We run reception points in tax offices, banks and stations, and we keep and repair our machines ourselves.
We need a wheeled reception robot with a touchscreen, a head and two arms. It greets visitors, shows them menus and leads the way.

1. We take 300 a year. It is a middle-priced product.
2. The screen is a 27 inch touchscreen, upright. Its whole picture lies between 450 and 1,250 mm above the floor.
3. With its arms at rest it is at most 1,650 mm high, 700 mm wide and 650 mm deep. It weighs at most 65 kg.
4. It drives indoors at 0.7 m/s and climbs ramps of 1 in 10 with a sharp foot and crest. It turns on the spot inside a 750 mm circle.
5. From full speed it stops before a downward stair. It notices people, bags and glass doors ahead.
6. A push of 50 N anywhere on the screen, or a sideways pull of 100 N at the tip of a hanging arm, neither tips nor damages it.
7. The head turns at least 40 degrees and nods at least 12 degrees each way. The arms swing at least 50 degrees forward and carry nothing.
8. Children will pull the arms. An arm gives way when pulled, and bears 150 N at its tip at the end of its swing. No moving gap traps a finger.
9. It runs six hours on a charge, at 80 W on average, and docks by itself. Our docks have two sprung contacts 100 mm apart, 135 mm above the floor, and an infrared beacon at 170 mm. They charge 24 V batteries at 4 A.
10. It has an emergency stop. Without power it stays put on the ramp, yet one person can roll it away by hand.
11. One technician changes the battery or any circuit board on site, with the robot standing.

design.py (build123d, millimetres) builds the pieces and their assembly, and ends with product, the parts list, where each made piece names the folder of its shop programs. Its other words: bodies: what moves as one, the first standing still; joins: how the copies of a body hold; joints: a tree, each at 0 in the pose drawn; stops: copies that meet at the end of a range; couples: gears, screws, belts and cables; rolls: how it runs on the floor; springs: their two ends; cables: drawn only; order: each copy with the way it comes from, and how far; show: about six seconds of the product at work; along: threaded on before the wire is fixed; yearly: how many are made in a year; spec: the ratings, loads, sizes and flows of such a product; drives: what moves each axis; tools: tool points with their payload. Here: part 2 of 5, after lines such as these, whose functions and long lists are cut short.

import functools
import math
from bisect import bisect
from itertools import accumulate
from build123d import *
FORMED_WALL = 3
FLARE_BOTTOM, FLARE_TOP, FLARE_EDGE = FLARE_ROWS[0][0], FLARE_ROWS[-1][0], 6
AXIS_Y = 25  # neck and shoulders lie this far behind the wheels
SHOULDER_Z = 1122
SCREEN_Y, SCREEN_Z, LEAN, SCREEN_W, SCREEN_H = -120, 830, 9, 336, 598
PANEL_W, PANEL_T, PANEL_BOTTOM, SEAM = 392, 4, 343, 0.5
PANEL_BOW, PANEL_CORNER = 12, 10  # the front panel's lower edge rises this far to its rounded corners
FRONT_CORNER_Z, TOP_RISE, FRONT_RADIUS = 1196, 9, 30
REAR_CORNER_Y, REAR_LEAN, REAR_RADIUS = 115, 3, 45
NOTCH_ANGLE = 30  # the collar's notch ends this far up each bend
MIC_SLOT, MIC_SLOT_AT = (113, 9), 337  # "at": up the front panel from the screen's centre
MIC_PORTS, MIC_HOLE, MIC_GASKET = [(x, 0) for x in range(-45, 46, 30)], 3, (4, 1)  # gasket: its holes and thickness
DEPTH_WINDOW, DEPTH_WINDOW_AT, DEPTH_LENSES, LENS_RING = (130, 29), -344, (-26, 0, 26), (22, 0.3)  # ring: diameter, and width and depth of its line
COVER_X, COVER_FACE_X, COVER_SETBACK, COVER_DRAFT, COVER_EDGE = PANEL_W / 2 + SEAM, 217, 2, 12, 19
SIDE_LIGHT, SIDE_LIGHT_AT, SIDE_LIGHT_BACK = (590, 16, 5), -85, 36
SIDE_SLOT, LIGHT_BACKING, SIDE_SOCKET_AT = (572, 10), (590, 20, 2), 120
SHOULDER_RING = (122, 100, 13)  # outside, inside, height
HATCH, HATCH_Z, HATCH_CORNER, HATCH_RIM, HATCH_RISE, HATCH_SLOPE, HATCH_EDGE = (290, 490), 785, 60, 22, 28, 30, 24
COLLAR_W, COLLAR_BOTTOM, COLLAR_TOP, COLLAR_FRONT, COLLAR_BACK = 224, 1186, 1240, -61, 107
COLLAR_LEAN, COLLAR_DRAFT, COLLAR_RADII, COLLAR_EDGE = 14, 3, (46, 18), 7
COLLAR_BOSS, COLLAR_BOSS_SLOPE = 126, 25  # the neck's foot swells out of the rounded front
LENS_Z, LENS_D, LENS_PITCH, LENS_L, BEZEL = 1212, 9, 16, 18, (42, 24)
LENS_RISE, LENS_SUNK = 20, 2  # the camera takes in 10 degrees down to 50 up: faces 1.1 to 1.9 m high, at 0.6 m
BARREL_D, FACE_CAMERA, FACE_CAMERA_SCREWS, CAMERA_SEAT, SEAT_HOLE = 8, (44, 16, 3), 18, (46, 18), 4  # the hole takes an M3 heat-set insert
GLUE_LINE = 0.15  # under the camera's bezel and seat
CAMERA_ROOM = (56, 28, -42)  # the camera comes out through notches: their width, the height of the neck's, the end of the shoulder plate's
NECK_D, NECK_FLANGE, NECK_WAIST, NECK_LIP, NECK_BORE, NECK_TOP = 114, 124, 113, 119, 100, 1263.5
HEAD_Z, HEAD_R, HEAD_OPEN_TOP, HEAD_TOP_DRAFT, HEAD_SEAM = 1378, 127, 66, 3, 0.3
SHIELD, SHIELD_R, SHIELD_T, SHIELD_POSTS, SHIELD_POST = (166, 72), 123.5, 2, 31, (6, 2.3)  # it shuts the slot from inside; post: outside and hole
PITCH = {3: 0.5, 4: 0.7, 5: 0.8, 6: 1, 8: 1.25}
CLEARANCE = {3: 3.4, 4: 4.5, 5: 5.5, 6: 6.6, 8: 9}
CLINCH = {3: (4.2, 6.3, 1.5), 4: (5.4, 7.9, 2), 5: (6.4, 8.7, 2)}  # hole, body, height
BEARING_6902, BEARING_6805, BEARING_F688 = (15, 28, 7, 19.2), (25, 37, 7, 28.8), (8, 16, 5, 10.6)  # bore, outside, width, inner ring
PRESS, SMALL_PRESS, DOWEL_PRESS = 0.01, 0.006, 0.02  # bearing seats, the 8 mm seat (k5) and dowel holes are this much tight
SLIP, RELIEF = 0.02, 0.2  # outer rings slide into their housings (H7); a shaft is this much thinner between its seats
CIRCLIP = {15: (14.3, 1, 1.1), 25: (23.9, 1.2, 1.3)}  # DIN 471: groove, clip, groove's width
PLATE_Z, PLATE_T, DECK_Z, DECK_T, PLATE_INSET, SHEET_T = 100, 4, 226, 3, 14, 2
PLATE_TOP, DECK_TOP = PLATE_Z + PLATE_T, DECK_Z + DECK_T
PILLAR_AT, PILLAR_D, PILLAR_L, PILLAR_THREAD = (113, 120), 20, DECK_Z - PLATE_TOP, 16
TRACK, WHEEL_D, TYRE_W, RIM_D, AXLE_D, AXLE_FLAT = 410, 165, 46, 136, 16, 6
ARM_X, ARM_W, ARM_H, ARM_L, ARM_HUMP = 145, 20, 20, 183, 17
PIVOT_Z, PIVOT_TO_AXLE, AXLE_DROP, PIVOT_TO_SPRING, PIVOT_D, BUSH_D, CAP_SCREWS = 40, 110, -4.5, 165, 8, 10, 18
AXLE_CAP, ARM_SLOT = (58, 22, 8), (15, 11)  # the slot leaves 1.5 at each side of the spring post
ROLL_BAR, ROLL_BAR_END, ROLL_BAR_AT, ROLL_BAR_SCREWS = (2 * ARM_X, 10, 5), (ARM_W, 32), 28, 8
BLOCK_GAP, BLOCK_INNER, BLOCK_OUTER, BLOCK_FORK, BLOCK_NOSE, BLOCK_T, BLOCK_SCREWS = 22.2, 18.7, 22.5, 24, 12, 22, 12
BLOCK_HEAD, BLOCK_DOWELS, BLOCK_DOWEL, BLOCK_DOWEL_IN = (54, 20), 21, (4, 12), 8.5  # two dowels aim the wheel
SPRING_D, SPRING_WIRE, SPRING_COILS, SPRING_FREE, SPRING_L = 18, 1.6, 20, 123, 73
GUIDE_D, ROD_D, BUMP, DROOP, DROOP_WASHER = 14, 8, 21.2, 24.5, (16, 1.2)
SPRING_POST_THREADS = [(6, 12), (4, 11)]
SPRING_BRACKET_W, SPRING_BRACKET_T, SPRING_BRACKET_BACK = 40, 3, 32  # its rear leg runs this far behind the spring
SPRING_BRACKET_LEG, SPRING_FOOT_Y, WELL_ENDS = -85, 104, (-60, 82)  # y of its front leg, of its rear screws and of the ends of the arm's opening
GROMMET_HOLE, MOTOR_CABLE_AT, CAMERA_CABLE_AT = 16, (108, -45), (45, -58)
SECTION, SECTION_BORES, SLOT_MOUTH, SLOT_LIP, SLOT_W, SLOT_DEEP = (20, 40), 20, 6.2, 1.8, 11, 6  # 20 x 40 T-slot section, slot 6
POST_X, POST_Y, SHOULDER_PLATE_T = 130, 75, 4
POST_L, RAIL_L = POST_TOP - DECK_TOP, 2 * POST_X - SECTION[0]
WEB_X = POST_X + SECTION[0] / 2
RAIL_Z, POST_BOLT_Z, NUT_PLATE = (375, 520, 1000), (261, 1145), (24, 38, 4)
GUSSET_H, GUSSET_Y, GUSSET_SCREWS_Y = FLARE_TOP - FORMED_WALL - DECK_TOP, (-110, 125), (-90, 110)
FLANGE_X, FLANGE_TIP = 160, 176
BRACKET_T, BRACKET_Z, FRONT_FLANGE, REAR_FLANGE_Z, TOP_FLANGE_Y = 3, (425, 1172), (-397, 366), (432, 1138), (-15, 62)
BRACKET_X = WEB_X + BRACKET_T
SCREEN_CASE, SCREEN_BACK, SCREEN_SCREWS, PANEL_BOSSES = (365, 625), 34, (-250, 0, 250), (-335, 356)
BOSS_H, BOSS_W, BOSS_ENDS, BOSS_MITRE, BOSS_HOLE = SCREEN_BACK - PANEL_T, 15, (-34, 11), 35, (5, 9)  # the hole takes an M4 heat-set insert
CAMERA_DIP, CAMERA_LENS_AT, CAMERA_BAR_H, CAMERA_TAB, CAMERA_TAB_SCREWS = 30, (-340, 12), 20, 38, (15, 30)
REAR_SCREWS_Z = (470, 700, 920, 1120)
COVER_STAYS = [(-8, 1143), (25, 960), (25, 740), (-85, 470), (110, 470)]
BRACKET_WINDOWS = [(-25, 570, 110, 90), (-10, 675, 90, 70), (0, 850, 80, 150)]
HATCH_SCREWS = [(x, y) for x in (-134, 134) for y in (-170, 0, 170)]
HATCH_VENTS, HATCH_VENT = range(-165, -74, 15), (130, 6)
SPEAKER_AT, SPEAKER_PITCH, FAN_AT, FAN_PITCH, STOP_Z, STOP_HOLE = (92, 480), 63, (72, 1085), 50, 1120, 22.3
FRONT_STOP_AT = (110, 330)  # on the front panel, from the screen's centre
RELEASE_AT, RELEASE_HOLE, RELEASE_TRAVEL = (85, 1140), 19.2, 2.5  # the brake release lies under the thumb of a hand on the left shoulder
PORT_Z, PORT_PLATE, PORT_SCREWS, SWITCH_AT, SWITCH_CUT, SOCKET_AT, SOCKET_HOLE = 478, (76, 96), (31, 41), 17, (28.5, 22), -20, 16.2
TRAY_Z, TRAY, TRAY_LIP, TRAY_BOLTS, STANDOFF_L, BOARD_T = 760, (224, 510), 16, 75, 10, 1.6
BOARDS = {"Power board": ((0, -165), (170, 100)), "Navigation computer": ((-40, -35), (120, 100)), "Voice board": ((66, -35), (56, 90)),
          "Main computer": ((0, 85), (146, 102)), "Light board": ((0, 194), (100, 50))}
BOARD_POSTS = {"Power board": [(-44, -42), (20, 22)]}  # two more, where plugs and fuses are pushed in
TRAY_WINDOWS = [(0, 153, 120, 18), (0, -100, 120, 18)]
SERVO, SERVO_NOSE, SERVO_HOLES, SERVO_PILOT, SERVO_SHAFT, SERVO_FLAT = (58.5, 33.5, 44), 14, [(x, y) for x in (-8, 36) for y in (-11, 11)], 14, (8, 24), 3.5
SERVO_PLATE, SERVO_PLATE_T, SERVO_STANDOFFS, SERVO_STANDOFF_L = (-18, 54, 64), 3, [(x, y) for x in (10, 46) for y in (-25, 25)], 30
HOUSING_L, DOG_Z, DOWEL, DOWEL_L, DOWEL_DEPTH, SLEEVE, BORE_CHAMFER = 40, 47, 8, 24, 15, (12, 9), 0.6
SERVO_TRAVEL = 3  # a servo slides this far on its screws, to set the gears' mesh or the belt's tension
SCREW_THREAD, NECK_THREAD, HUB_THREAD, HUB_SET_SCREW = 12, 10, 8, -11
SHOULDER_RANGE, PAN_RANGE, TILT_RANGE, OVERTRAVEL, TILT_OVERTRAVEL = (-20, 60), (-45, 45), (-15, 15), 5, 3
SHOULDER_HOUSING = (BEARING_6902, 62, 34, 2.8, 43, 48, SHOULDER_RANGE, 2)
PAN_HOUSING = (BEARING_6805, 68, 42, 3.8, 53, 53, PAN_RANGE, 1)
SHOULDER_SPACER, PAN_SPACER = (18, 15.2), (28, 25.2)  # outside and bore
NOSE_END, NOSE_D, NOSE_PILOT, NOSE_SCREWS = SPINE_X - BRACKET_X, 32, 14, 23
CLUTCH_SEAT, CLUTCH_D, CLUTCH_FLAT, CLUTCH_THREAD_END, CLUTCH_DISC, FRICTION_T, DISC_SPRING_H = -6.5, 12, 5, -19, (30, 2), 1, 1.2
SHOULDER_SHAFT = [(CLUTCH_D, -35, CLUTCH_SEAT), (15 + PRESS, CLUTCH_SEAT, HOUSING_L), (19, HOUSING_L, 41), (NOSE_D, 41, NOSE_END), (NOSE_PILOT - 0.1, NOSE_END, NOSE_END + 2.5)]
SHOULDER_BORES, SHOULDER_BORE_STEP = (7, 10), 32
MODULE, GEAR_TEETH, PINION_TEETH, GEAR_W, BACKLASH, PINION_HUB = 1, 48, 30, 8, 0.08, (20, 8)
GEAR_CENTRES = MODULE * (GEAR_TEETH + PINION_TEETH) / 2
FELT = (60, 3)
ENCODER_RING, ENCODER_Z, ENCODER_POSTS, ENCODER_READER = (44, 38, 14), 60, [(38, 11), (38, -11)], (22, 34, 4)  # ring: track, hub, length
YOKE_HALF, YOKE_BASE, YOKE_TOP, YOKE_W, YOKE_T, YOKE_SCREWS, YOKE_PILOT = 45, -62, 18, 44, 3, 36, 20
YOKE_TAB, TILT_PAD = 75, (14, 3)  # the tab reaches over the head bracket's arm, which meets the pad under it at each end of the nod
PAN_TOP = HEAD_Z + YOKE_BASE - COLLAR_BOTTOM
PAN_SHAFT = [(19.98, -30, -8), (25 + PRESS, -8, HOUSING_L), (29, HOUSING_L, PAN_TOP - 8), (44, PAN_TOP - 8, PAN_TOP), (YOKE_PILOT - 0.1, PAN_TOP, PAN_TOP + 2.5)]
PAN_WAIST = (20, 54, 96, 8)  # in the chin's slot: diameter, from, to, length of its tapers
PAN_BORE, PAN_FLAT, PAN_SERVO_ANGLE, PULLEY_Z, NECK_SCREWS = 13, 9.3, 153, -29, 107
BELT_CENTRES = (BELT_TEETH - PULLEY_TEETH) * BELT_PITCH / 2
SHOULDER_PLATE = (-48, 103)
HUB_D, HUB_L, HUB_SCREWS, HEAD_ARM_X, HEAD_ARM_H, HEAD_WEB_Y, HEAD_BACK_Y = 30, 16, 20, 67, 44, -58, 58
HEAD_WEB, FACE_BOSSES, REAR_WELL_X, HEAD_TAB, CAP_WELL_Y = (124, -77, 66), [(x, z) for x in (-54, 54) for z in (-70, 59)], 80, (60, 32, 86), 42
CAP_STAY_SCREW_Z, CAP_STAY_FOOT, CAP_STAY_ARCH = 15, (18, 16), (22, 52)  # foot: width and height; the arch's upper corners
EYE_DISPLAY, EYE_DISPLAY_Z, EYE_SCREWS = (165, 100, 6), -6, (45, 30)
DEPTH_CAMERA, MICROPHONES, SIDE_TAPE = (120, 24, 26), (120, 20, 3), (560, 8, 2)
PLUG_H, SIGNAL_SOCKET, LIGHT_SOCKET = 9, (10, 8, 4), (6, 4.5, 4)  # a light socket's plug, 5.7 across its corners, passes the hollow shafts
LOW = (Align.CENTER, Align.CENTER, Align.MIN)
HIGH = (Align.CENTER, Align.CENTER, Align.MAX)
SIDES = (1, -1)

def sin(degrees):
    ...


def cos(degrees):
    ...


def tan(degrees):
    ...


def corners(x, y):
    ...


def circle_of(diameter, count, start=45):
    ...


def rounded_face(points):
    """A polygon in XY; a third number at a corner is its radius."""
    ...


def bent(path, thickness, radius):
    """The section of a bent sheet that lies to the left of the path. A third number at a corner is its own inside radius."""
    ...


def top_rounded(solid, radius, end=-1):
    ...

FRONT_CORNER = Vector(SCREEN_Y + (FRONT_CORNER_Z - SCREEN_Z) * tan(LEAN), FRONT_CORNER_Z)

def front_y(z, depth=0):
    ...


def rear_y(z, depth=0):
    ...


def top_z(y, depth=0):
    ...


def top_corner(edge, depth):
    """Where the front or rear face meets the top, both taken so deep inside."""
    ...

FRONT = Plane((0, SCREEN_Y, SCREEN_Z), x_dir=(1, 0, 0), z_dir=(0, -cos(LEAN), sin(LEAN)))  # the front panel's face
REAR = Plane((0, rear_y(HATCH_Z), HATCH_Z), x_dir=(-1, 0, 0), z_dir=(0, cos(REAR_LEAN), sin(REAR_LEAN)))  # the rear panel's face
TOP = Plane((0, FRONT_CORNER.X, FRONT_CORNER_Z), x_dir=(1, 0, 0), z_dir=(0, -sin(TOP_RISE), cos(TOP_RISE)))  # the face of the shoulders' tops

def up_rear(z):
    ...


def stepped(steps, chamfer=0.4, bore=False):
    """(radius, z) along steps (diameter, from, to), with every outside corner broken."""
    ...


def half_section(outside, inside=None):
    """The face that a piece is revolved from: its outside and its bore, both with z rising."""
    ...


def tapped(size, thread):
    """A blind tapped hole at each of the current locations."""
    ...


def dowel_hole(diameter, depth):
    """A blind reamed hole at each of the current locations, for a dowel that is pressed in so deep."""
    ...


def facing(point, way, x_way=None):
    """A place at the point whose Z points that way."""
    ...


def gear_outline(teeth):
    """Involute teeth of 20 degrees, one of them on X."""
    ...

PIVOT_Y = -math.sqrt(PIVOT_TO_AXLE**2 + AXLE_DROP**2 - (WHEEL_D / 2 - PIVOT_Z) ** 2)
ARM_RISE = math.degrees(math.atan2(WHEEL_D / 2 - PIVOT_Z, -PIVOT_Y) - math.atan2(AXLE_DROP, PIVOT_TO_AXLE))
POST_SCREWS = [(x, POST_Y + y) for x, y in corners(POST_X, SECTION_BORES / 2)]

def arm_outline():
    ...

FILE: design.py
def make_swing_arm():
    """X runs from the pivot up to the tail, Y is its upper side. The axle lies in a seat that is open below."""
    with BuildPart() as arm:
        extrude(arm_outline(), amount=ARM_W / 2, both=True)
        Hole(BUSH_D / 2)
        with BuildSketch():
            with Locations((PIVOT_TO_AXLE, AXLE_DROP - AXLE_D / 2)):
                SlotCenterToCenter(AXLE_D, AXLE_D, rotation=90)
        extrude(amount=ARM_W, both=True, mode=Mode.SUBTRACT)
        with Locations(Plane.XZ):
            with Locations(*[(PIVOT_TO_AXLE + s * CAP_SCREWS, 0) for s in SIDES]):
                Hole(6 / 2)
            with Locations(*[(ROLL_BAR_AT + s * ROLL_BAR_SCREWS, 0) for s in SIDES]):
                Hole(5 / 2)
        with BuildSketch(Plane.XZ):  # the spring post passes here
            with Locations((PIVOT_TO_SPRING + 1.5, 0)):
                SlotOverall(*ARM_SLOT)
        extrude(amount=ARM_H, both=True, mode=Mode.SUBTRACT)
    return arm.part


def make_axle_cap():
    with BuildPart() as cap:
        with BuildSketch():
            RectangleRounded(*AXLE_CAP[:2], 4)
        extrude(amount=AXLE_CAP[2])
        with GridLocations(2 * CAP_SCREWS, 0, 2, 1):
            Hole(CLEARANCE[6] / 2)
    return cap.part


ROLL_BAR_HOLES = corners(ARM_X, ROLL_BAR_SCREWS)


def make_roll_bar():
    """At 4.5 degrees of twist, and 115 MPa, it starts to lift the other wheel; that keeps it from overload."""
    with BuildPart() as bar:
        with BuildSketch() as outline:
            Rectangle(*ROLL_BAR[:2])
            with GridLocations(ROLL_BAR[0], 0, 2, 1):
                RectangleRounded(*ROLL_BAR_END, 2)
            fillet(outline.vertices().filter_by(lambda v: abs(v.Y) < ROLL_BAR[1]), 8)
        extrude(amount=ROLL_BAR[2])
        with Locations(*ROLL_BAR_HOLES):
            Hole(CLEARANCE[5] / 2)
    return bar.part


BLOCK_BACK = PLATE_Z - PIVOT_Z


def block_outline():
    gap, head, under = BLOCK_GAP / 2, BLOCK_HEAD[0] / 2, BLOCK_HEAD[1] - BLOCK_BACK

    def half(leg):
        return [(-BLOCK_BACK, head, 1), (under, head, 3), (under + head - leg, leg, 6), (BLOCK_NOSE, leg, 1), (BLOCK_NOSE, gap, 1), (-BLOCK_FORK, gap, 5.5)]

    return rounded_face([(x, -y, radius) for x, y, radius in half(BLOCK_INNER)] + half(BLOCK_OUTER)[::-1])


def make_pivot_block():
    """A fork that hangs from the base plate: X points down, the pivot runs along Y. Turned round, it serves the other side."""
    with BuildPart() as block:
        extrude(block_outline(), amount=BLOCK_T / 2, both=True)
        with Locations(*[facing((-BLOCK_BACK, s * BLOCK_SCREWS, 0), (-1, 0, 0)) for s in SIDES]):
            tapped(6, PILLAR_THREAD)
        with Locations(*[facing((-BLOCK_BACK, s * BLOCK_DOWELS, 0), (-1, 0, 0)) for s in SIDES]):
            dowel_hole(BLOCK_DOWEL[0], BLOCK_DOWEL_IN)
        with Locations(Plane.XZ):
            Cylinder(PIVOT_D / 2, BLOCK_INNER, align=LOW, mode=Mode.SUBTRACT)
            Cylinder(6 / 2, BLOCK_OUTER, align=HIGH, mode=Mode.SUBTRACT)
    return block.part


def arm_at(x):
    """At the pivot: X runs up along the arm, Z along the pivot."""
    return facing((x, PIVOT_Y, PIVOT_Z), (1, 0, 0), (0, cos(ARM_RISE), sin(ARM_RISE)))


SPRING_SEAT = Pos(PIVOT_TO_SPRING, ARM_H / 2) * Rot(X=-90)  # from the pivot: on the arm, with Z along the spring
SPRING_TOP = Pos(Z=-PLATE_TOP) * arm_at(0) * SPRING_SEAT * Pos(Z=SPRING_L)  # in the spring bracket


def make_spring_bracket():
    """A bridge over the arm, square to the spring; the pivot block's screws hold its front foot. Z is 0 on the base plate."""
    _, y, z = (SPRING_TOP * Pos(SPRING_BRACKET_BACK)).position
    path = [(PIVOT_Y - BLOCK_T / 2, 0), (SPRING_BRACKET_LEG, 0), (SPRING_BRACKET_LEG, z - (y - SPRING_BRACKET_LEG) * tan(ARM_RISE)), (y, z), (y + z * tan(ARM_RISE), 0), (SPRING_FOOT_Y + 10, 0)]
    with BuildPart() as bracket:
        extrude(Plane.YZ * bent(path, SPRING_BRACKET_T, SPRING_BRACKET_T), amount=SPRING_BRACKET_W / 2, both=True)
        for size, places in ((6, [SPRING_TOP, *(Pos(s * BLOCK_SCREWS, PIVOT_Y) for s in SIDES)]), (5, [Pos(s * BLOCK_SCREWS, SPRING_FOOT_Y) for s in SIDES])):
            with Locations(*places):
                Hole(CLEARANCE[size] / 2, SPRING_BRACKET_T)
    return bracket.part


SPRING_POST = [(ROD_D, -SPRING_L - ARM_H - DROOP, BUMP - SPRING_L), (GUIDE_D, BUMP - SPRING_L, 0)]


def make_spring_post():
    """Its shoulder stops the arm going up, the washer at its end going down."""
    with BuildPart() as post:
        revolve(half_section(stepped(SPRING_POST, 0.3)), Axis.Z)
        tapped(*SPRING_POST_THREADS[0])
        with Locations((0, 0, SPRING_POST[0][1])):
            tapped(*SPRING_POST_THREADS[1])
    return post.part


def make_wheel_spring():
    with BuildPart() as spring:
        Cylinder(SPRING_D / 2, SPRING_L, align=LOW)
        Hole(SPRING_D / 2 - SPRING_WIRE)
    return spring.part


CONTACT = [(6, -16, -2), (4.6, -2, 0), (24, 0, 4)]  # M6 stud, its relief, the head that the dock's springs touch


def make_charging_contact():
    with BuildPart() as contact:
        revolve(half_section(stepped(CONTACT, 0.6)), Axis.Z)
    return contact.part


# ================================================================ torso frame
def section_face():
    """20 x 40 T-slot section; its two bores are the core size of M6."""
    mouth, wide = SLOT_MOUTH / 2, SLOT_W / 2
    half = [(1, mouth), (-SLOT_LIP, mouth), (-SLOT_LIP, wide), (-3.4, wide), (-SLOT_DEEP, 2.9)]
    slot = rounded_face(half + [(x, -y) for x, y in half[::-1]])
    slots = [*(Location((x, y), 0 if x > 0 else 180) for x, y in corners(SECTION[0] / 2, SECTION_BORES / 2)), *(Location((0, s * SECTION[1] / 2), s * 90) for s in SIDES)]
    with BuildSketch() as section:
        RectangleRounded(*SECTION, 1.5)
        with Locations(*slots):
            add(slot, mode=Mode.SUBTRACT)
        add(rounded_face([(8, -2.6), (8, 2.6), (6, 2.6), (2.8, 5.8), (-2.8, 5.8), (-6, 2.6), (-8, 2.6), (-8, -2.6), (-6, -2.6), (-2.8, -5.8), (2.8, -5.8), (6, -2.6)]), mode=Mode.SUBTRACT)
        with GridLocations(0, SECTION_BORES, 1, 2):
            Circle((6 - PITCH[6]) / 2, mode=Mode.SUBTRACT)
    return section.face()


SECTION_THREAD = 20
POST_HOLES = [(s * SECTION_BORES / 2, z - DECK_TOP) for s in SIDES for z in RAIL_Z + POST_BOLT_Z]


def section_bar(length, cross_holes=()):
    with BuildPart() as bar:
        extrude(section_face(), amount=length, dir=(0, 0, 1))
        with Locations(*[(0, s * SECTION_BORES / 2, z) for s in SIDES for z in (0, length)]):
            Hole(6 / 2, SECTION_THREAD)
        if cross_holes:
            with Locations(*[facing((0, y, z), (1, 0, 0)) for y, z in cross_holes]):
                Hole(CLEARANCE[6] / 2, SECTION[0])
    return bar.part


def make_post():
    return section_bar(POST_L, POST_HOLES)


def make_rail():
    return section_bar(RAIL_L)


def make_nut_plate():
    """It bridges both slots of a post under a pair of nuts, and spreads their 12 kN to 21 MPa."""
    with BuildPart() as plate:
        with BuildSketch():
            RectangleRounded(*NUT_PLATE[:2], 3)
        extrude(amount=NUT_PLATE[2])
        with GridLocations(0, SECTION_BORES, 1, 2):
            Hole(CLEARANCE[6] / 2)
    return plate.part


GUSSET_Z = DECK_TOP + GUSSET_H / 2


def make_gusset():
    """A channel between deck and base top; turned over, it serves the other side."""
    tip, half = FLANGE_TIP - WEB_X, GUSSET_H / 2
    with BuildPart() as gusset:
        extrude(Plane.XZ.offset(-GUSSET_Y[1]) * bent([(tip, half), (0, half), (0, -half), (tip, -half)], SHEET_T, SHEET_T), amount=GUSSET_Y[1] - GUSSET_Y[0])
        with Locations(*[(FLANGE_X - WEB_X, y) for y in GUSSET_SCREWS_Y]):
            Hole(CLINCH[5][0] / 2)
        with BuildSketch(Plane.YZ):
            with Locations(*[(POST_Y + y, z) for y, z in corners(SECTION_BORES / 2, RAIL_Z[0] - GUSSET_Z)]):
                Circle(CLEARANCE[6] / 2)
            with Locations((-25, 0)):
                RectangleRounded(110, 100, 25)
        extrude(amount=SHEET_T, mode=Mode.SUBTRACT)
    return gusset.part


def shoulder(side):
    """On the bracket's outer face: Z runs out along the shoulder axis, X hangs down."""
    return facing((side * BRACKET_X, AXIS_Y, SHOULDER_Z), (side, 0, 0), (0, 0, -1))


def shoulder_housing_at(side):
    return shoulder(side) * Rot(Z=-side * sum(SHOULDER_RANGE) / 2)


def on_front(x, up, depth=0):
    return FRONT.location * Pos(x, up, -depth)


def on_rear(x, z, depth=0):
    return REAR.location * Pos(-x, up_rear(z), -depth)


CAMERA_BAR = on_front(0, *CAMERA_LENS_AT) * Rot(X=CAMERA_DIP) * Pos(Z=-DEPTH_CAMERA[2])  # the face that the depth camera stands on
CAMERA_BAR_SCREWS = [tuple((CAMERA_BAR * Pos(Z=-back)).position)[1:] for back in CAMERA_TAB_SCREWS]


def make_left_bracket():
    """Its front flange carries the screen and the front panel, its rear flange the rear panel, its web the shoulder. Both panels lie on its top flange."""
    bend = 2 * BRACKET_T
    flanges = ((FRONT, SCREEN_BACK, FRONT_FLANGE), (REAR, PANEL_T, map(up_rear, REAR_FLANGE_Z)), (TOP, PANEL_T, [(y - FRONT_CORNER.X) / cos(TOP_RISE) for y in TOP_FLANGE_Y]))
    with BuildPart() as bracket:
        top = [on_front(0, FRONT_FLANGE[1], SCREEN_BACK + bend).position, *(TOP.from_local_coords((0, along, -PANEL_T - bend)) for along in flanges[2][2])]
        web = rounded_face([(front_y(BRACKET_Z[0], SCREEN_BACK + bend), BRACKET_Z[0]), *((p.Y, p.Z) for p in top), *((rear_y(z, PANEL_T + bend), z) for z in BRACKET_Z[::-1])])
        extrude(Plane.YZ.offset(WEB_X) * web, amount=BRACKET_T)
        for face, depth, (low, high) in flanges:
            across = Plane(face.origin + face.y_dir * low, x_dir=(1, 0, 0), z_dir=Vector(1, 0, 0).cross(face.z_dir))
            extrude(across * bent([(FLANGE_TIP, -depth), (WEB_X, -depth), (WEB_X, -depth - bend - 1)], BRACKET_T, BRACKET_T), amount=high - low, dir=face.y_dir)
        with BuildSketch(Plane.YZ.offset(WEB_X)):
            with Locations(*[(POST_Y + s * SECTION_BORES / 2, z) for s in SIDES for z in (*RAIL_Z[1:], POST_BOLT_Z[1])]):
                Circle(CLEARANCE[6] / 2)
            with Locations(*COVER_STAYS, *CAMERA_BAR_SCREWS, *[(AXIS_Y + y, SHOULDER_Z - GEAR_CENTRES - x) for x, y in SERVO_STANDOFFS], *[(AXIS_Y + y, SHOULDER_Z - x) for x, y in ENCODER_POSTS]):
                Circle(CLEARANCE[4] / 2)
            for y, z, width, height in BRACKET_WINDOWS:
                with Locations((y, z)):
                    RectangleRounded(width, height, 20)
        extrude(amount=BRACKET_T, mode=Mode.SUBTRACT)
        with Locations(shoulder_housing_at(1)):
            Hole((SHOULDER_HOUSING[2] + 0.1) / 2, bend)
            with Locations(*circle_of(SHOULDER_HOUSING[4], 4)):
                Hole(CLEARANCE[4] / 2, bend)
        with Locations(*[on_front(FLANGE_X, up, SCREEN_BACK) for up in SCREEN_SCREWS + PANEL_BOSSES]):
            Hole(CLEARANCE[4] / 2, bend)
        with Locations(*[on_rear(FLANGE_X, z, PANEL_T) for z in REAR_SCREWS_Z]):
            Hole(CLINCH[4][0] / 2, bend)
        behind = [REAR.offset(-PANEL_T).intersect(Axis(on_front(FLANGE_X, up).position, FRONT.z_dir)).Z for up in SCREEN_SCREWS + PANEL_BOSSES[:1]]
        with Locations(*[on_rear(FLANGE_X, z, PANEL_T) for z in behind]):  # a straight driver reaches the front flange's screws through these, and the top one over the rear flange
            Hole(10 / 2, bend)
    return bracket.part


def make_right_bracket():
    with BuildPart() as bracket:
        add(mirror(make_left_bracket(), Plane.YZ, mode=Mode.PRIVATE))
    return bracket.part


def board_holes(name):
    width, height = BOARDS[name][1]
    return corners(width / 2 - 5, height / 2 - 5) + BOARD_POSTS.get(name, [])


BOARD_SCREWS = [(u + x, v + y) for name, ((u, v), _) in BOARDS.items() for x, y in board_holes(name)]
TRAY_RAIL_BOLTS = [(s * TRAY_BOLTS, z - TRAY_Z) for s in SIDES for z in RAIL_Z[1:]]


def make_board_tray():
    """Z is 0 on the rails and points to the boards; the lips stand away from them."""
    half = TRAY[0] / 2
    with BuildPart() as tray:
        extrude(Plane.XZ * bent([(half, -TRAY_LIP), (half, 0), (-half, 0), (-half, -TRAY_LIP)], SHEET_T, SHEET_T), amount=TRAY[1] / 2, both=True)
        with BuildSketch():
            with Locations(*BOARD_SCREWS):
                Circle(CLINCH[3][0] / 2)
            with Locations(*TRAY_RAIL_BOLTS):
                Circle(CLEARANCE[5] / 2)
            for x, y, width, height in TRAY_WINDOWS:
                with Locations((x, y)):
                    SlotOverall(width, height)
        extrude(amount=-SHEET_T, mode=Mode.SUBTRACT)
    return tray.part


def bare_board(name):
    with BuildPart() as board:
        with BuildSketch():
            RectangleRounded(*BOARDS[name][1], 3)
        extrude(amount=BOARD_T)
        with Locations(*board_holes(name)):
            Hole(3.2 / 2)
    return board.part


def make_power_board():
    return bare_board("Power board")


def make_light_board():
    return bare_board("Light board")


CAMERA_SCREWS = 25


def make_camera_bar():
    """A flat U between the brackets' webs."""
    with BuildPart() as bar:
        extrude(Plane.XZ * bent([(WEB_X, -CAMERA_TAB), (WEB_X, 0), (-WEB_X, 0), (-WEB_X, -CAMERA_TAB)], SHEET_T, SHEET_T), amount=CAMERA_BAR_H / 2, both=True)
        with GridLocations(2 * CAMERA_SCREWS, 0, 2, 1):
            Hole(CLEARANCE[3] / 2)
        with Locations(*[facing((0, 0, -back), (1, 0, 0)) for back in CAMERA_TAB_SCREWS]):
            Hole(CLINCH[4][0] / 2, WEB_X)
    return bar.part


PAN_SERVO_SEAT = Rot(Z=PAN_SERVO_ANGLE) * Pos(BELT_CENTRES)


def make_shoulder_plate():
    """About the pan axis."""
    front, back = (y - AXIS_Y for y in SHOULDER_PLATE)
    notch = [(-s * CAMERA_ROOM[0] / 2, y, 4) for s in SIDES for y in (front, CAMERA_ROOM[2])[::s]]
    with BuildPart() as plate:
        with BuildSketch():
            add(rounded_face([(s * (WEB_X - SEAM), y, 6) for s in SIDES for y in (front, back)[::s]] + notch))
            Circle((PAN_HOUSING[2] + 0.1) / 2, mode=Mode.SUBTRACT)
            for size, places in ((CLEARANCE[4], circle_of(PAN_HOUSING[4], 4)), (CLEARANCE[3], circle_of(NECK_SCREWS, 3, 90)),
                                 (CLEARANCE[6], [(x, y - AXIS_Y) for x, y in POST_SCREWS]), (GROMMET_HOLE, [CAMERA_CABLE_AT])):
                with Locations(*places):
                    Circle(size / 2, mode=Mode.SUBTRACT)
            with Locations(*[PAN_SERVO_SEAT * Pos(x, y) for x, y in SERVO_STANDOFFS]):
                Circle(CLEARANCE[4] / 2, mode=Mode.SUBTRACT)
        extrude(amount=-SHOULDER_PLATE_T)
    return plate.part


# ================================================================ torso skin
def collar_notch(edge, radius, way):
    """The room for the collar, seen from the side: it ends square to the bend."""
    y, z = top_corner(edge, radius)
    out = (y + way * 2 * radius * cos(NOTCH_ANGLE), z + 2 * radius * sin(NOTCH_ANGLE))
    return Plane.YZ * rounded_face([(y, z), out, (out[0], COLLAR_TOP), (AXIS_Y - way * 10, COLLAR_TOP), (AXIS_Y - way * 10, z)])


def mic_slot(less=0):
    x, y = MIC_SLOT[0] / 2 - less, MIC_SLOT[1] / 2 - less
    return rounded_face([(-x, -y, 7 - less), (x, -y, 7 - less), (x, y, 1.5 - less), (-x, y, 1.5 - less)])


def front_outline():
    """Square to the front panel's face: straight sides, and a bowed lower edge that follows the base top."""
    half, low = PANEL_W / 2, (PANEL_BOTTOM - SCREEN_Z) / cos(LEAN)
    with BuildSketch() as outline:
        with BuildLine():
            ThreePointArc((-half, low + PANEL_BOW), (0, low), (half, low + PANEL_BOW))
            Polyline((half, low + PANEL_BOW), (half, SCREEN_H), (-half, SCREEN_H), (-half, low + PANEL_BOW))
        make_face()
        fillet(outline.vertices().group_by(Axis.Y)[0], PANEL_CORNER)
    return FRONT * outline.face()


def make_front_panel():
    seam = AXIS_Y - SEAM / 2
    with BuildPart() as panel:
        section = bent([(seam, top_z(seam)), top_corner(front_y, 0), (front_y(FLARE_BOTTOM), FLARE_BOTTOM)], PANEL_T, FRONT_RADIUS - PANEL_T)
        extrude(Plane.YZ * section, amount=PANEL_W, both=True)
        extrude(front_outline(), amount=PANEL_W, both=True, mode=Mode.INTERSECT)
        extrude(collar_notch(front_y, FRONT_RADIUS, -1), amount=COLLAR_W / 2 + SEAM, both=True, mode=Mode.SUBTRACT)
        with BuildSketch(FRONT):
            RectangleRounded(SCREEN_W + 2 * SEAM, SCREEN_H + 2 * SEAM, 5)
            with Locations((0, MIC_SLOT_AT)):
                add(mic_slot())
            with Locations((0, DEPTH_WINDOW_AT)):
                SlotOverall(*DEPTH_WINDOW)
            with Locations(FRONT_STOP_AT):
                Circle(STOP_HOLE / 2)
        extrude(amount=-PANEL_T, mode=Mode.SUBTRACT)
    return panel.part


def make_panel_boss():
    """Z runs from the bracket's flange to the panel, Y up the panel; the mitre clears the panel's bend."""
    low, high = BOSS_ENDS
    with BuildPart() as boss:
        extrude(Plane.YZ * rounded_face([(low, 0), (high, 0), (high - BOSS_H * tan(BOSS_MITRE), BOSS_H), (low, BOSS_H)]), amount=BOSS_W / 2, both=True)
        Hole(BOSS_HOLE[0] / 2, BOSS_HOLE[1])
        with Locations((0, 0, BOSS_HOLE[1])):
            Cone(BOSS_HOLE[0] / 2, 0, 0.3 * BOSS_HOLE[0], align=LOW, mode=Mode.SUBTRACT)
    return boss.part


def make_sensor_window():
    diameter, line = LENS_RING
    with BuildPart() as window:
        with BuildSketch():
            SlotOverall(DEPTH_WINDOW[0] - 0.2, DEPTH_WINDOW[1] - 0.2)
        extrude(amount=PANEL_T)
        with BuildSketch(Plane.XY.offset(PANEL_T)):
            with Locations(*[(x, 0) for x in DEPTH_LENSES]):
                Circle((diameter + line) / 2)
                Circle((diameter - line) / 2, mode=Mode.SUBTRACT)
        extrude(amount=-line, mode=Mode.SUBTRACT)
    return window.part


def make_slot_insert():
    """It is glued in flush with the panel's back, and has a hole for each microphone."""
    with BuildPart() as insert:
        extrude(mic_slot(0.1), amount=PANEL_T - 1)
        with Locations(*MIC_PORTS):
            Hole(MIC_HOLE / 2)
    return insert.part


def make_microphone_gasket():
    """Closed-cell tape, adhesive on both faces: it seals each microphone to its own hole, and from the speakers and fans"""
    with BuildPart() as gasket:
        with BuildSketch():
            RectangleRounded(*MICROPHONES[:2], 3)
        extrude(amount=MIC_GASKET[1])
        with Locations(*MIC_PORTS):
            Hole(MIC_GASKET[0] / 2)
    return gasket.part


def grille(diameter, pitch):
    """The middles of the holes of a round grille."""
    rings = range(1, int(diameter / 2 / pitch) + 1)
    return [(0, 0), *(p for k in rings for p in circle_of(2 * k * pitch, 6 * k, 0))]


def make_rear_panel():
    """All of it."""
    seam, bottom = AXIS_Y + SEAM / 2, FLARE_TOP + SEAM
    speakers, fans = ([(s * x, up_rear(z)) for s in SIDES] for x, z in (SPEAKER_AT, FAN_AT))
    with BuildPart() as panel:
        section = bent([(rear_y(bottom), bottom), top_corner(rear_y, 0), (seam, top_z(seam))], PANEL_T, REAR_RADIUS - PANEL_T)
        extrude(Plane.YZ * section, amount=PANEL_W / 2, both=True)
        extrude(collar_notch(rear_y, REAR_RADIUS, 1), amount=COLLAR_W / 2 + SEAM, both=True, mode=Mode.SUBTRACT)
        with BuildSketch(REAR):
            RectangleRounded(HATCH[0] - 2 * HATCH_RIM - 4, HATCH[1] - 2 * HATCH_RIM - 4, HATCH_CORNER - HATCH_RIM)
            with Locations((0, up_rear(PORT_Z))):
                RectangleRounded(PORT_PLATE[0] - 28, PORT_PLATE[1] - 24, 5)
            for size, places in ((CLEARANCE[4], [(s * FLANGE_X, up_rear(z)) for s in SIDES for z in REAR_SCREWS_Z]), (STOP_HOLE, [(0, up_rear(STOP_Z))]),
                                 (RELEASE_HOLE, [(-RELEASE_AT[0], up_rear(RELEASE_AT[1]))]),
                                 (4, HATCH_SCREWS + [(x, up_rear(PORT_Z) + y) for x, y in corners(*PORT_SCREWS)]),
                                 (CLEARANCE[3], [(x + u, y + v) for middles, pitch in ((speakers, SPEAKER_PITCH), (fans, FAN_PITCH)) for x, y in middles for u, v in corners(pitch / 2, pitch / 2)]),
                                 (6, [(x + u, y + v) for x, y in speakers for u, v in grille(60, 10)]), (7, [(x + u, y + v) for x, y in fans for u, v in grille(46, 11.5)])):
                with Locations(*places):
                    Circle(size / 2)
        extrude(amount=-PANEL_T, mode=Mode.SUBTRACT)
    return panel.part


def make_port_plate():
    with BuildPart() as plate:
        with BuildSketch():
            RectangleRounded(*PORT_PLATE, 7)
            with Locations((0, SWITCH_AT)):
                Rectangle(*SWITCH_CUT, mode=Mode.SUBTRACT)
        extrude(amount=SHEET_T)
        with Locations((0, SOCKET_AT)):
            Hole(SOCKET_HOLE / 2)
        with Locations(*corners(*PORT_SCREWS)):
            Hole(CLEARANCE[3] / 2)
    return plate.part


def hatch_body(wall=0, margin=0):
    """The hatch filled in; with a wall, what it is formed over."""
    def outline(z):
        inset = HATCH_RIM + (z - FORMED_WALL) * tan(HATCH_SLOPE) + wall / cos(HATCH_SLOPE)
        return rounded_face([(i * (HATCH[0] / 2 - inset), j * (HATCH[1] / 2 - inset), HATCH_CORNER + 10 - inset) for i, j in ((1, 1), (-1, 1), (-1, -1), (1, -1))]).outer_wire().moved(Pos(Z=z))

    rim = FORMED_WALL - wall
    with BuildPart() as body:
        add(top_rounded(Solid.make_loft([outline(rim), outline(HATCH_RISE - wall)], ruled=True), HATCH_EDGE - wall))
        with BuildSketch(Plane.XY.offset(rim)):
            RectangleRounded(HATCH[0] + 2 * margin, HATCH[1] + 2 * margin, HATCH_CORNER)
        extrude(amount=-FORMED_WALL)
        fillet(body.faces().filter_by(Plane.XY).sort_by(Axis.Z)[1].inner_wires()[0].edges(), 4 + wall)
    return body.part


def make_hatch():
    with BuildPart() as hatch:
        add(hatch_body())
        add(hatch_body(FORMED_WALL, 5), mode=Mode.SUBTRACT)
        with Locations(*HATCH_SCREWS):
            Hole(CLEARANCE[3] / 2)
        with BuildSketch():
            with Locations(*[(0, y) for y in HATCH_VENTS]):
                SlotOverall(*HATCH_VENT)
        extrude(amount=HATCH_RISE, mode=Mode.SUBTRACT)
    return hatch.part

def cover_body(wall=0, past=0):
    """The left side cover filled in, longer than it is trimmed: X and Y are the robot's y and z, Z is 0 at the rim."""
    def outline(height):
        depth = COVER_SETBACK + height * tan(COVER_DRAFT) + wall / cos(COVER_DRAFT)
        low = FLARE_TOP - 45 + depth
        face = rounded_face([(front_y(low, depth), low, 35 - depth), (rear_y(low, depth), low, 35 - depth), (*top_corner(rear_y, depth), REAR_RADIUS - depth), (*top_corner(front_y, depth), FRONT_RADIUS - depth)])
        return face.outer_wire().moved(Pos(Z=height))

    return top_rounded(Solid.make_loft([outline(-past), outline(COVER_FACE_X - COVER_X - wall)], ruled=True), COVER_EDGE - wall)


SIDE_LIGHT_MIDDLE = on_front(0, SIDE_LIGHT_AT, SIDE_LIGHT_BACK).position
COVER_HOLE = NOSE_D + 4


def cover_slot():
    with BuildSketch() as slot:
        with Locations((SIDE_LIGHT_MIDDLE.Y, SIDE_LIGHT_MIDDLE.Z)):
            SlotOverall(*SIDE_SLOT, rotation=90 - LEAN)
    return slot.face()


def make_left_cover():
    with BuildPart() as cover:
        add(cover_body())
        add(cover_body(FORMED_WALL, 1), mode=Mode.SUBTRACT)
        split(bisect_by=Plane((0, FLARE_TOP + SEAM, 0), z_dir=(0, 1, 0)))
        extrude(cover_slot(), amount=COVER_FACE_X - COVER_X, mode=Mode.SUBTRACT)
        with Locations((AXIS_Y, SHOULDER_Z)):
            Hole(COVER_HOLE / 2, COVER_FACE_X)
        with Locations(*COVER_STAYS):
            Hole(CLEARANCE[4] / 2, COVER_FACE_X)
    return cover.part


def make_right_cover():
    with BuildPart() as cover:
        add(mirror(make_left_cover(), Plane.YZ, mode=Mode.PRIVATE))
    return cover.part


def make_side_light():
    with BuildPart() as light:
        with BuildSketch():
            SlotOverall(*SIDE_LIGHT[:2])
        extrude(amount=SIDE_LIGHT[2])
    return light.part


def make_light_backing():
    """It is glued behind the cover's slot, and carries the tape in the slot, with its lights facing out."""
    with BuildPart() as backing:
        with BuildSketch():
            SlotOverall(*LIGHT_BACKING[:2])
            with Locations((SIDE_SOCKET_AT, 0)):
                RectangleRounded(LIGHT_SOCKET[0] + 2, LIGHT_SOCKET[1] + 2, 1, mode=Mode.SUBTRACT)
        extrude(amount=-LIGHT_BACKING[2])
    return backing.part


RING_PROFILE = stepped([(SHOULDER_RING[0], 0, SHOULDER_RING[2])], 1.5), stepped([(SHOULDER_RING[1], 0, SHOULDER_RING[2])], bore=True)


def make_shoulder_ring():
    with BuildPart() as ring:
        revolve(half_section(*RING_PROFILE), Axis.Z)
    return ring.part


def washer(outside, inside, thickness):
    with BuildPart() as ring:
        Cylinder(outside / 2, thickness, align=LOW)
        Hole(inside / 2)
    return ring.part


def make_felt_ring():
    return washer(FELT[0], NOSE_D, FELT[1])


def collar_side(wall=0, past=0):
    """The collar from the side, so far inside its skin."""
    height = COLLAR_TOP - COLLAR_BOTTOM - wall
    front, back = COLLAR_FRONT - AXIS_Y + wall / cos(COLLAR_LEAN), COLLAR_BACK - AXIS_Y - wall
    return rounded_face([(front - past * tan(COLLAR_LEAN), -past), (back + past * tan(COLLAR_DRAFT), -past),
                         (back - height * tan(COLLAR_DRAFT), height, COLLAR_RADII[1] - wall), (front + height * tan(COLLAR_LEAN), height, COLLAR_RADII[0] - wall)])


def collar_body(wall=0, past=0):
    """About the pan axis, with Z 0 on the shoulder plate."""
    height, half = COLLAR_TOP - COLLAR_BOTTOM - wall, COLLAR_W / 2 - wall
    with BuildPart() as body:
        extrude(Plane.YZ * collar_side(wall, past), amount=COLLAR_W, both=True)
        extrude(Plane.XZ * rounded_face([(s * (half - z * tan(COLLAR_DRAFT)), z) for s in SIDES for z in (-2 * height, 2 * height)[::s]]), amount=COLLAR_W, both=True, mode=Mode.INTERSECT)
        fillet([e for e in body.edges() if abs(e.center().X) > half / 2 and e.center().Z > 1], COLLAR_EDGE - wall)
        top = COLLAR_BOSS / 2 + wall * (tan(COLLAR_BOSS_SLOPE) - 1 / cos(COLLAR_BOSS_SLOPE))
        with Locations((0, 0, height)):
            Cone(top + height / 3 * tan(COLLAR_BOSS_SLOPE), top, height / 3, align=HIGH, rotation=(0, 0, 90))
    return body.part


BEZEL_FACE = Vector(0, COLLAR_FRONT - AXIS_Y, LENS_Z - COLLAR_BOTTOM)
LENS_SEAT = facing(BEZEL_FACE, (0, -cos(LENS_RISE), sin(LENS_RISE)), (1, 0, 0)) * Pos(Z=-LENS_SUNK)
LENSES = [LENS_SEAT * Pos(s * LENS_PITCH / 2) for s in SIDES]
CAMERA_INSERTS = [LENS_SEAT * Pos(s * FACE_CAMERA_SCREWS, 0, -LENS_L) * Rot(X=180) for s in SIDES]


def make_collar():
    with BuildPart() as collar:
        add(collar_body())
        add(collar_body(FORMED_WALL, 1), mode=Mode.SUBTRACT)
        split(bisect_by=Plane.XY.offset(SEAM))
        Hole((NECK_D + 1) / 2)
        with Locations(*LENSES):
            Hole(LENS_D / 2, LENS_L)
    return collar.part


def bezel_outline():
    """From the side; its whole back is glued on the collar's rounded front, and it stands 0.5 clear of the lenses."""
    radius, (_, face, middle) = COLLAR_RADII[0], BEZEL_FACE
    low, high = middle - BEZEL[1] / 2, middle + BEZEL[1] / 2
    with BuildSketch() as outline:
        add(rounded_face([(face, low, 2), (face + radius / 2, low), (face + radius / 2, high), (face, high, 5)]))
        add(collar_side(-GLUE_LINE), mode=Mode.SUBTRACT)
    return Plane.YZ * outline.face()


def make_camera_bezel():
    with BuildPart() as bezel:
        extrude(bezel_outline(), amount=BEZEL[0] / 2, both=True)
        with Locations(*LENSES):
            Hole(LENS_D / 2, LENS_L)
    return bezel.part


def seat_outline():
    """From the side: its front follows the collar's inside, and its back is square to the lenses."""
    block = [(LENS_SEAT * Pos(0, s * CAMERA_SEAT[1] / 2, z)).position for s in SIDES for z in (-LENS_L, 0)[::s]]
    with BuildSketch() as outline:
        add(rounded_face([(p.Y, p.Z, 1) for p in block]))
        add(collar_side(FORMED_WALL + GLUE_LINE), mode=Mode.INTERSECT)
    return Plane.YZ * outline.face()


def make_camera_seat():
    """The camera's board is screwed to its back, which sets depth and aim. Two pins through the lens holes keep seat, collar and bezel in line for gluing"""
    with BuildPart() as seat:
        extrude(seat_outline(), amount=CAMERA_SEAT[0] / 2, both=True)
        with Locations(*LENSES):
            Hole(LENS_D / 2, 2 * LENS_L)
        with Locations(*CAMERA_INSERTS):
            Hole(SEAT_HOLE / 2, LENS_L)
    return seat.part


NECK_SEAT, NECK_L = COLLAR_TOP - COLLAR_BOTTOM, NECK_TOP - COLLAR_BOTTOM
NECK_PROFILE = ([(NECK_D / 2 - 0.5, 0), (NECK_D / 2, 0.5), (NECK_D / 2, NECK_SEAT), (NECK_FLANGE / 2, NECK_SEAT), (NECK_FLANGE / 2, NECK_SEAT + 2),
                 (NECK_WAIST / 2 - 1, NECK_SEAT + 13, 16), (NECK_LIP / 2, NECK_L - 1.5), (NECK_LIP / 2, NECK_L)],
                [(NECK_BORE / 2, 0), (NECK_BORE / 2, NECK_L - 4.5), (NECK_LIP / 2 - 1, NECK_L)])


def neck_notch():
    """From below: the way to the face camera"""
    return rounded_face([(s * CAMERA_ROOM[0] / 2, y, 9) for s in SIDES for y in (-NECK_FLANGE / 2, -NECK_D / 4)[::s]])


def make_neck():
    """The collar is glued under its flange; the head's ball turns just clear of its cupped top."""
    with BuildPart() as neck:
        revolve(half_section(*NECK_PROFILE), Axis.Z)
        with Locations(*circle_of(NECK_SCREWS, 3, 90)):
            tapped(3, NECK_THREAD)
        extrude(neck_notch(), amount=CAMERA_ROOM[1], mode=Mode.SUBTRACT)
    return neck.part


# ================================================================ neck and shoulder drives
def housing_profile(sizes):
    (_, seat, width, _), outside, spigot, reach = sizes[:4]
    bores = [(seat + SLIP, -reach, width - reach), (seat - 3, width - reach, HOUSING_L - width), (seat + SLIP, HOUSING_L - width, HOUSING_L)]
    return stepped([(spigot, -reach, 0), (outside, 0, HOUSING_L)]), stepped(bores, 0.3, bore=True)


def stop_pins(sizes):
    """The shaft's dogs meet their rubber sleeves a little past each end of the range."""
    radius, (low, high) = sizes[5] / 2, sizes[6]
    angle = round((high - low) / 2 + OVERTRAVEL + math.degrees(math.asin((DOWEL + SLEEVE[0]) / 2 / radius)))
    return [(way * radius * cos(angle), s * radius * sin(angle)) for way in SIDES[:sizes[7]] for s in SIDES]


def housing(sizes):
    with BuildPart() as body:
        revolve(half_section(*housing_profile(sizes)), Axis.Z)
        with Locations(*circle_of(sizes[4], 4)):
            tapped(4, SCREW_THREAD)
        with Locations(*[(x, y, HOUSING_L) for x, y in stop_pins(sizes)]):
            dowel_hole(DOWEL, DOWEL_DEPTH)
    return body.part


def make_shoulder_housing():
    return housing(SHOULDER_HOUSING)


def make_pan_housing():
    return housing(PAN_HOUSING)


def between_bearings(sizes):
    """The levels of the two bearings' inner faces."""
    return sizes[0][2] - sizes[3], HOUSING_L - sizes[0][2]


def waist(outside, diameter, low, high, taper):
    return [(outside / 2, low), (diameter / 2, low + taper), (diameter / 2, high - taper), (outside / 2, high)]


def relief(sizes):
    return waist(sizes[0][0] + PRESS, sizes[0][0] - RELIEF, *between_bearings(sizes), 1)


def shaft_features(steps, sizes, flat, flats):
    """The circlip's groove, the relief between the seats, the flats at the drive end and the dogs' holes."""
    seat, reach = sizes[0][0], sizes[3]
    groove, _, width = CIRCLIP[seat]
    for floor in ([(groove / 2, -reach - width), (groove / 2, -reach)], relief(sizes)):
        revolve(half_section([(seat, floor[0][1]), (seat, floor[-1][1])], floor), Axis.Z, mode=Mode.SUBTRACT)
    with Locations(*[Rot(Z=180 * k) * Pos(flat, 0, steps[0][1]) for k in range(flats)]):
        Box(seat, seat, steps[0][2] - steps[0][1], align=(Align.MIN, Align.CENTER, Align.MIN), mode=Mode.SUBTRACT)
    with Locations(*[facing((way * dog_radius(steps), 0, DOG_Z), (1, 0, 0)) for way in SIDES[:sizes[7]]]):
        Hole((DOWEL - DOWEL_PRESS) / 2, dog_radius(steps))


def bearing_spacer(sizes, diameters):
    """It stands between the inner rings, so that pressing the second bearing home loads no balls."""
    low, high = between_bearings(sizes)
    return washer(*diameters, high - low)


def make_shoulder_spacer():
    return bearing_spacer(SHOULDER_HOUSING, SHOULDER_SPACER)


def make_pan_spacer():
    return bearing_spacer(PAN_HOUSING, PAN_SPACER)


def dog_radius(steps):
    return next(d / 2 for d, low, high in steps if low < DOG_Z < high)


def make_shoulder_shaft():
    """Its thin end has two flats for the clutch's discs, and an M12 x 1 thread for its nuts."""
    narrow, wide = stepped([(SHOULDER_BORES[0], SHOULDER_SHAFT[0][1], 0)], BORE_CHAMFER, True), stepped([(SHOULDER_BORES[1], 0, SHOULDER_SHAFT[-1][2])], BORE_CHAMFER, True)
    bore = [*narrow[:2], (SHOULDER_BORES[0] / 2, SHOULDER_BORE_STEP - 0.9), (SHOULDER_BORES[1] / 2, SHOULDER_BORE_STEP), *wide[2:]]
    with BuildPart() as shaft:
        revolve(half_section(stepped(SHOULDER_SHAFT), bore), Axis.Z)
        shaft_features(SHOULDER_SHAFT, SHOULDER_HOUSING, CLUTCH_FLAT, 2)
        with Locations(*[(x, y, NOSE_END) for x, y in circle_of(NOSE_SCREWS, 4)]):
            tapped(4, SCREW_THREAD)
    return shaft.part


PAN_STEM = waist(PAN_SHAFT[2][0], *PAN_WAIST)


def make_pan_shaft():
    outside = stepped(PAN_SHAFT)
    outside = [p for p in outside if p[1] < PAN_WAIST[1]] + PAN_STEM + [p for p in outside if p[1] > PAN_WAIST[2]]
    with BuildPart() as shaft:
        revolve(half_section(outside, stepped([(PAN_BORE, PAN_SHAFT[0][1], PAN_SHAFT[-1][2])], BORE_CHAMFER, True)), Axis.Z)
        shaft_features(PAN_SHAFT, PAN_HOUSING, PAN_FLAT, 1)
        with Locations(*[(x, y, PAN_TOP) for x, y in circle_of(YOKE_SCREWS, 4)]):
            Hole(4 / 2, 9)
    return shaft.part


def make_stop_sleeve():
    return washer(SLEEVE[0], DOWEL, SLEEVE[1])


def make_servo_plate():
    low, high, width = SERVO_PLATE
    with BuildPart() as plate:
        with BuildSketch():
            with Locations(((low + high) / 2, 0)):
                RectangleRounded(high - low, width, 7)
            with Locations(*SERVO_STANDOFFS):
                SlotCenterToCenter(SERVO_TRAVEL, CLEARANCE[4], mode=Mode.SUBTRACT)
        extrude(amount=SERVO_PLATE_T)
        for size, places in ((SERVO_PILOT + 0.2, [(0, 0)]), (CLEARANCE[3], SERVO_HOLES)):
            with Locations(*places):
                Hole(size / 2)
    return plate.part


GEAR_BORE = CLUTCH_D + 0.03


def make_gear():
    """It turns freely on the shaft; the clutch's friction washers carry its torque, and slip at 4.8 N m."""
    with BuildPart() as gear:
        extrude(gear_outline(GEAR_TEETH), amount=GEAR_W)
        Hole(GEAR_BORE / 2)
    return gear.part


def make_pinion():
    with BuildPart() as pinion:
        extrude(gear_outline(PINION_TEETH), amount=GEAR_W + 1)
        Cylinder(PINION_HUB[0] / 2, PINION_HUB[1], align=HIGH)
        Hole(SERVO_SHAFT[0] / 2)
        with Locations(facing((0, 0, -PINION_HUB[1] / 2), (1, 0, 0))):
            Cylinder(4 / 2, PINION_HUB[0], align=LOW, mode=Mode.SUBTRACT)
    return pinion.part


def clutch_hole():
    with BuildSketch() as hole:
        Circle((CLUTCH_D + 0.2) / 2)
        Rectangle(2 * CLUTCH_FLAT + 0.05, 2 * CLUTCH_D, mode=Mode.INTERSECT)
    return hole.face()


def make_clutch_disc():
    with BuildPart() as disc:
        Cylinder(CLUTCH_DISC[0] / 2, CLUTCH_DISC[1], align=LOW)
        extrude(clutch_hole(), amount=CLUTCH_DISC[1], mode=Mode.SUBTRACT)
    return disc.part


def make_friction_washer():
    return washer(CLUTCH_DISC[0], CLUTCH_D + 0.4, FRICTION_T)


# ================================================================ head, about the ball's centre
TILT_STOP = TILT_RANGE[1] + TILT_OVERTRAVEL
TAB_Z = (HEAD_ARM_H / 2 + YOKE_W / 2 * sin(TILT_STOP)) / cos(TILT_STOP) + TILT_PAD[1]
SHIELD_SCREWS = [(s * SHIELD_POSTS, 0) for s in SIDES]


def make_yoke():
    with BuildPart() as yoke:
        section = bent([(-YOKE_TAB, TAB_Z), (-YOKE_HALF, TAB_Z), (-YOKE_HALF, YOKE_BASE), (YOKE_HALF, YOKE_BASE), (YOKE_HALF, YOKE_TOP)], YOKE_T, YOKE_T)
        extrude(Plane.XZ * section, amount=YOKE_W / 2, both=True)
        fillet(yoke.edges().filter_by(Axis.X).filter_by_position(Axis.Z, YOKE_TOP - 1, YOKE_TOP + 1), 9)
        for size, places in ((YOKE_PILOT + 0.1, [(0, 0)]), (CLEARANCE[4], circle_of(YOKE_SCREWS, 4)), (CLEARANCE[3], SHIELD_SCREWS)):
            with Locations(*places):
                Hole(size / 2)
        with Locations(facing((-YOKE_HALF, 0, 0), (1, 0, 0))):
            Hole((BEARING_F688[1] - PRESS) / 2, YOKE_T)
        with Locations(facing((YOKE_HALF, 0, 0), (1, 0, 0), (0, 0, -1))):
            Hole((SERVO_PILOT + 0.2) / 2, YOKE_T)
            with Locations(*SERVO_HOLES):
                Hole(CLEARANCE[3] / 2, YOKE_T)
    return yoke.part


def make_tilt_pad():
    with BuildPart() as pad:
        Box(TILT_PAD[0], YOKE_W, TILT_PAD[1], align=LOW)
    return pad.part


TILT_HUB = [(HUB_D, -HUB_L, 0)]
TRUNNION_SHOULDER = YOKE_HALF + 1.1 - HEAD_ARM_X
TRUNNION = [(BEARING_F688[0] + SMALL_PRESS, TRUNNION_SHOULDER - 7, TRUNNION_SHOULDER), (BEARING_F688[3], TRUNNION_SHOULDER, -HUB_L), *TILT_HUB]


def make_tilt_hub():
    with BuildPart() as hub:
        revolve(half_section(stepped(TILT_HUB)), Axis.Z)
        Hole(SERVO_SHAFT[0] / 2)
        with Locations(*circle_of(HUB_SCREWS, 4)):
            tapped(3, HUB_THREAD)
        with Locations(facing((0, 0, HUB_SET_SCREW), (1, 0, 0))):
            Cylinder(4 / 2, HUB_D, align=LOW, mode=Mode.SUBTRACT)
    return hub.part


def make_trunnion():
    with BuildPart() as trunnion:
        revolve(half_section(stepped(TRUNNION)), Axis.Z)
        with Locations(*circle_of(HUB_SCREWS, 4)):
            tapped(3, HUB_THREAD)
    return trunnion.part


EYE_BOLTS = [(x, EYE_DISPLAY_Z + z) for x, z in corners(*EYE_SCREWS)]
CAP_STAY_SEATS = [facing((s * REAR_WELL_X, HEAD_BACK_Y, CAP_STAY_SCREW_Z), (0, 1, 0)) for s in SIDES]


def make_head_bracket():
    (width, bottom, top), (tab_w, tab_end, tab_z), tip, face = HEAD_WEB, HEAD_TAB, REAR_WELL_X + 10, HEAD_WEB_Y - SHEET_T
    with BuildPart() as bracket:
        arms = [(tip, HEAD_BACK_Y), (HEAD_ARM_X, HEAD_BACK_Y), (HEAD_ARM_X, HEAD_WEB_Y), (-HEAD_ARM_X, HEAD_WEB_Y), (-HEAD_ARM_X, HEAD_BACK_Y), (-tip, HEAD_BACK_Y)]
        extrude(bent(arms, SHEET_T, SHEET_T), amount=HEAD_ARM_H / 2, both=True)
        extrude(Plane.XZ.offset(-HEAD_WEB_Y) * rounded_face([(s * width / 2, z, 6) for s in SIDES for z in (bottom, top)[::s]]), amount=SHEET_T)
        extrude(Plane.YZ * bent([(-tab_end, tab_z), (face, tab_z), (face, top - 5)], SHEET_T, SHEET_T), amount=tab_w / 2, both=True)
        with BuildSketch(Plane.XZ.offset(-HEAD_WEB_Y)):
            with Locations(*FACE_BOSSES, *EYE_BOLTS):
                Circle(CLEARANCE[3] / 2)
            with Locations((0, EYE_DISPLAY_Z)):
                RectangleRounded(66, 70, 10)
        extrude(amount=SHEET_T, mode=Mode.SUBTRACT)
        with Locations(*[facing((0, y, z), (1, 0, 0)) for y, z in circle_of(HUB_SCREWS, 4)]):
            Hole(CLEARANCE[3] / 2, HEAD_ARM_X + SHEET_T)
        with Locations(*[facing((s * REAR_WELL_X, HEAD_BACK_Y, 0), (0, 1, 0)) for s in SIDES], *CAP_STAY_SEATS, (0, -CAP_WELL_Y, tab_z)):
            Hole(CLINCH[3][0] / 2, SHEET_T)
    return bracket.part


def make_cap_stay():
    """An arch that ties the head bracket's arms together behind; its tab takes the cap's rear screw"""
    (tab_w, tab_end, tab_z), (foot_w, foot_h), face = HEAD_TAB, CAP_STAY_FOOT, HEAD_BACK_Y + SHEET_T
    low, top = CAP_STAY_SCREW_Z - foot_h / 2, tab_z - 4 * SHEET_T
    half = [(*CAP_STAY_ARCH, 20), (REAR_WELL_X - foot_w, low, 3), (REAR_WELL_X + foot_w / 2, low, 3), (REAR_WELL_X + foot_w / 2, low + foot_h, 6), (tab_w / 2, top)]
    with BuildPart() as stay:
        extrude(Plane.XZ.offset(-face) * rounded_face(half + [(-x, *rest) for x, *rest in half[::-1]]), amount=SHEET_T)
        extrude(Plane.YZ * bent([(face, top), (face, tab_z), (tab_end, tab_z)], SHEET_T, SHEET_T), amount=tab_w / 2, both=True)
        with Locations(*CAP_STAY_SEATS):
            Hole(CLEARANCE[3] / 2, SHEET_T)
        with Locations((0, CAP_WELL_Y, tab_z)):
            Hole(CLINCH[3][0] / 2, SHEET_T)
    return stay.part


def ball(radius):
    """A sphere whose poles lie above and below, and whose seam lies at the back."""
    return Solid.make_sphere(radius, Plane((0, 0, 0), x_dir=(0, 1, 0), z_dir=(0, 0, 1)))


SHIELD_POST_PLANES = [Plane((x, y, YOKE_BASE), z_dir=(0, 0, -1)) for x, y in SHIELD_SCREWS]


def shield_post_hole(post):
    """The screw's pilot; it widens toward the outside, and cores the post."""
    return Solid.make_cone(SHIELD_POST[1] / 2, SHIELD_POST[1] / 2 + SHIELD_R * tan(0.6), SHIELD_R, post)


def make_chin_shield():
    """It turns with the yoke and lies 1 inside the shells, so that no nod opens the head to a finger."""
    with BuildPart() as shield:
        with BuildSketch():
            SlotOverall(*SHIELD, rotation=90)
            Circle((PAN_SHAFT[-2][0] + 1) / 2, mode=Mode.SUBTRACT)
        extrude(amount=-HEAD_R)
        add(ball(SHIELD_R).cut(ball(SHIELD_R - SHIELD_T)).rotate(Axis.Y, 90), mode=Mode.INTERSECT)
        for post in SHIELD_POST_PLANES:
            add(Solid.make_cone(SHIELD_POST[0] / 2, SHIELD_POST[0] / 2 + SHIELD_R * tan(0.6), SHIELD_R, post) & ball(SHIELD_R - SHIELD_T / 2))
            add(shield_post_hole(post), mode=Mode.SUBTRACT)
    return shield.part
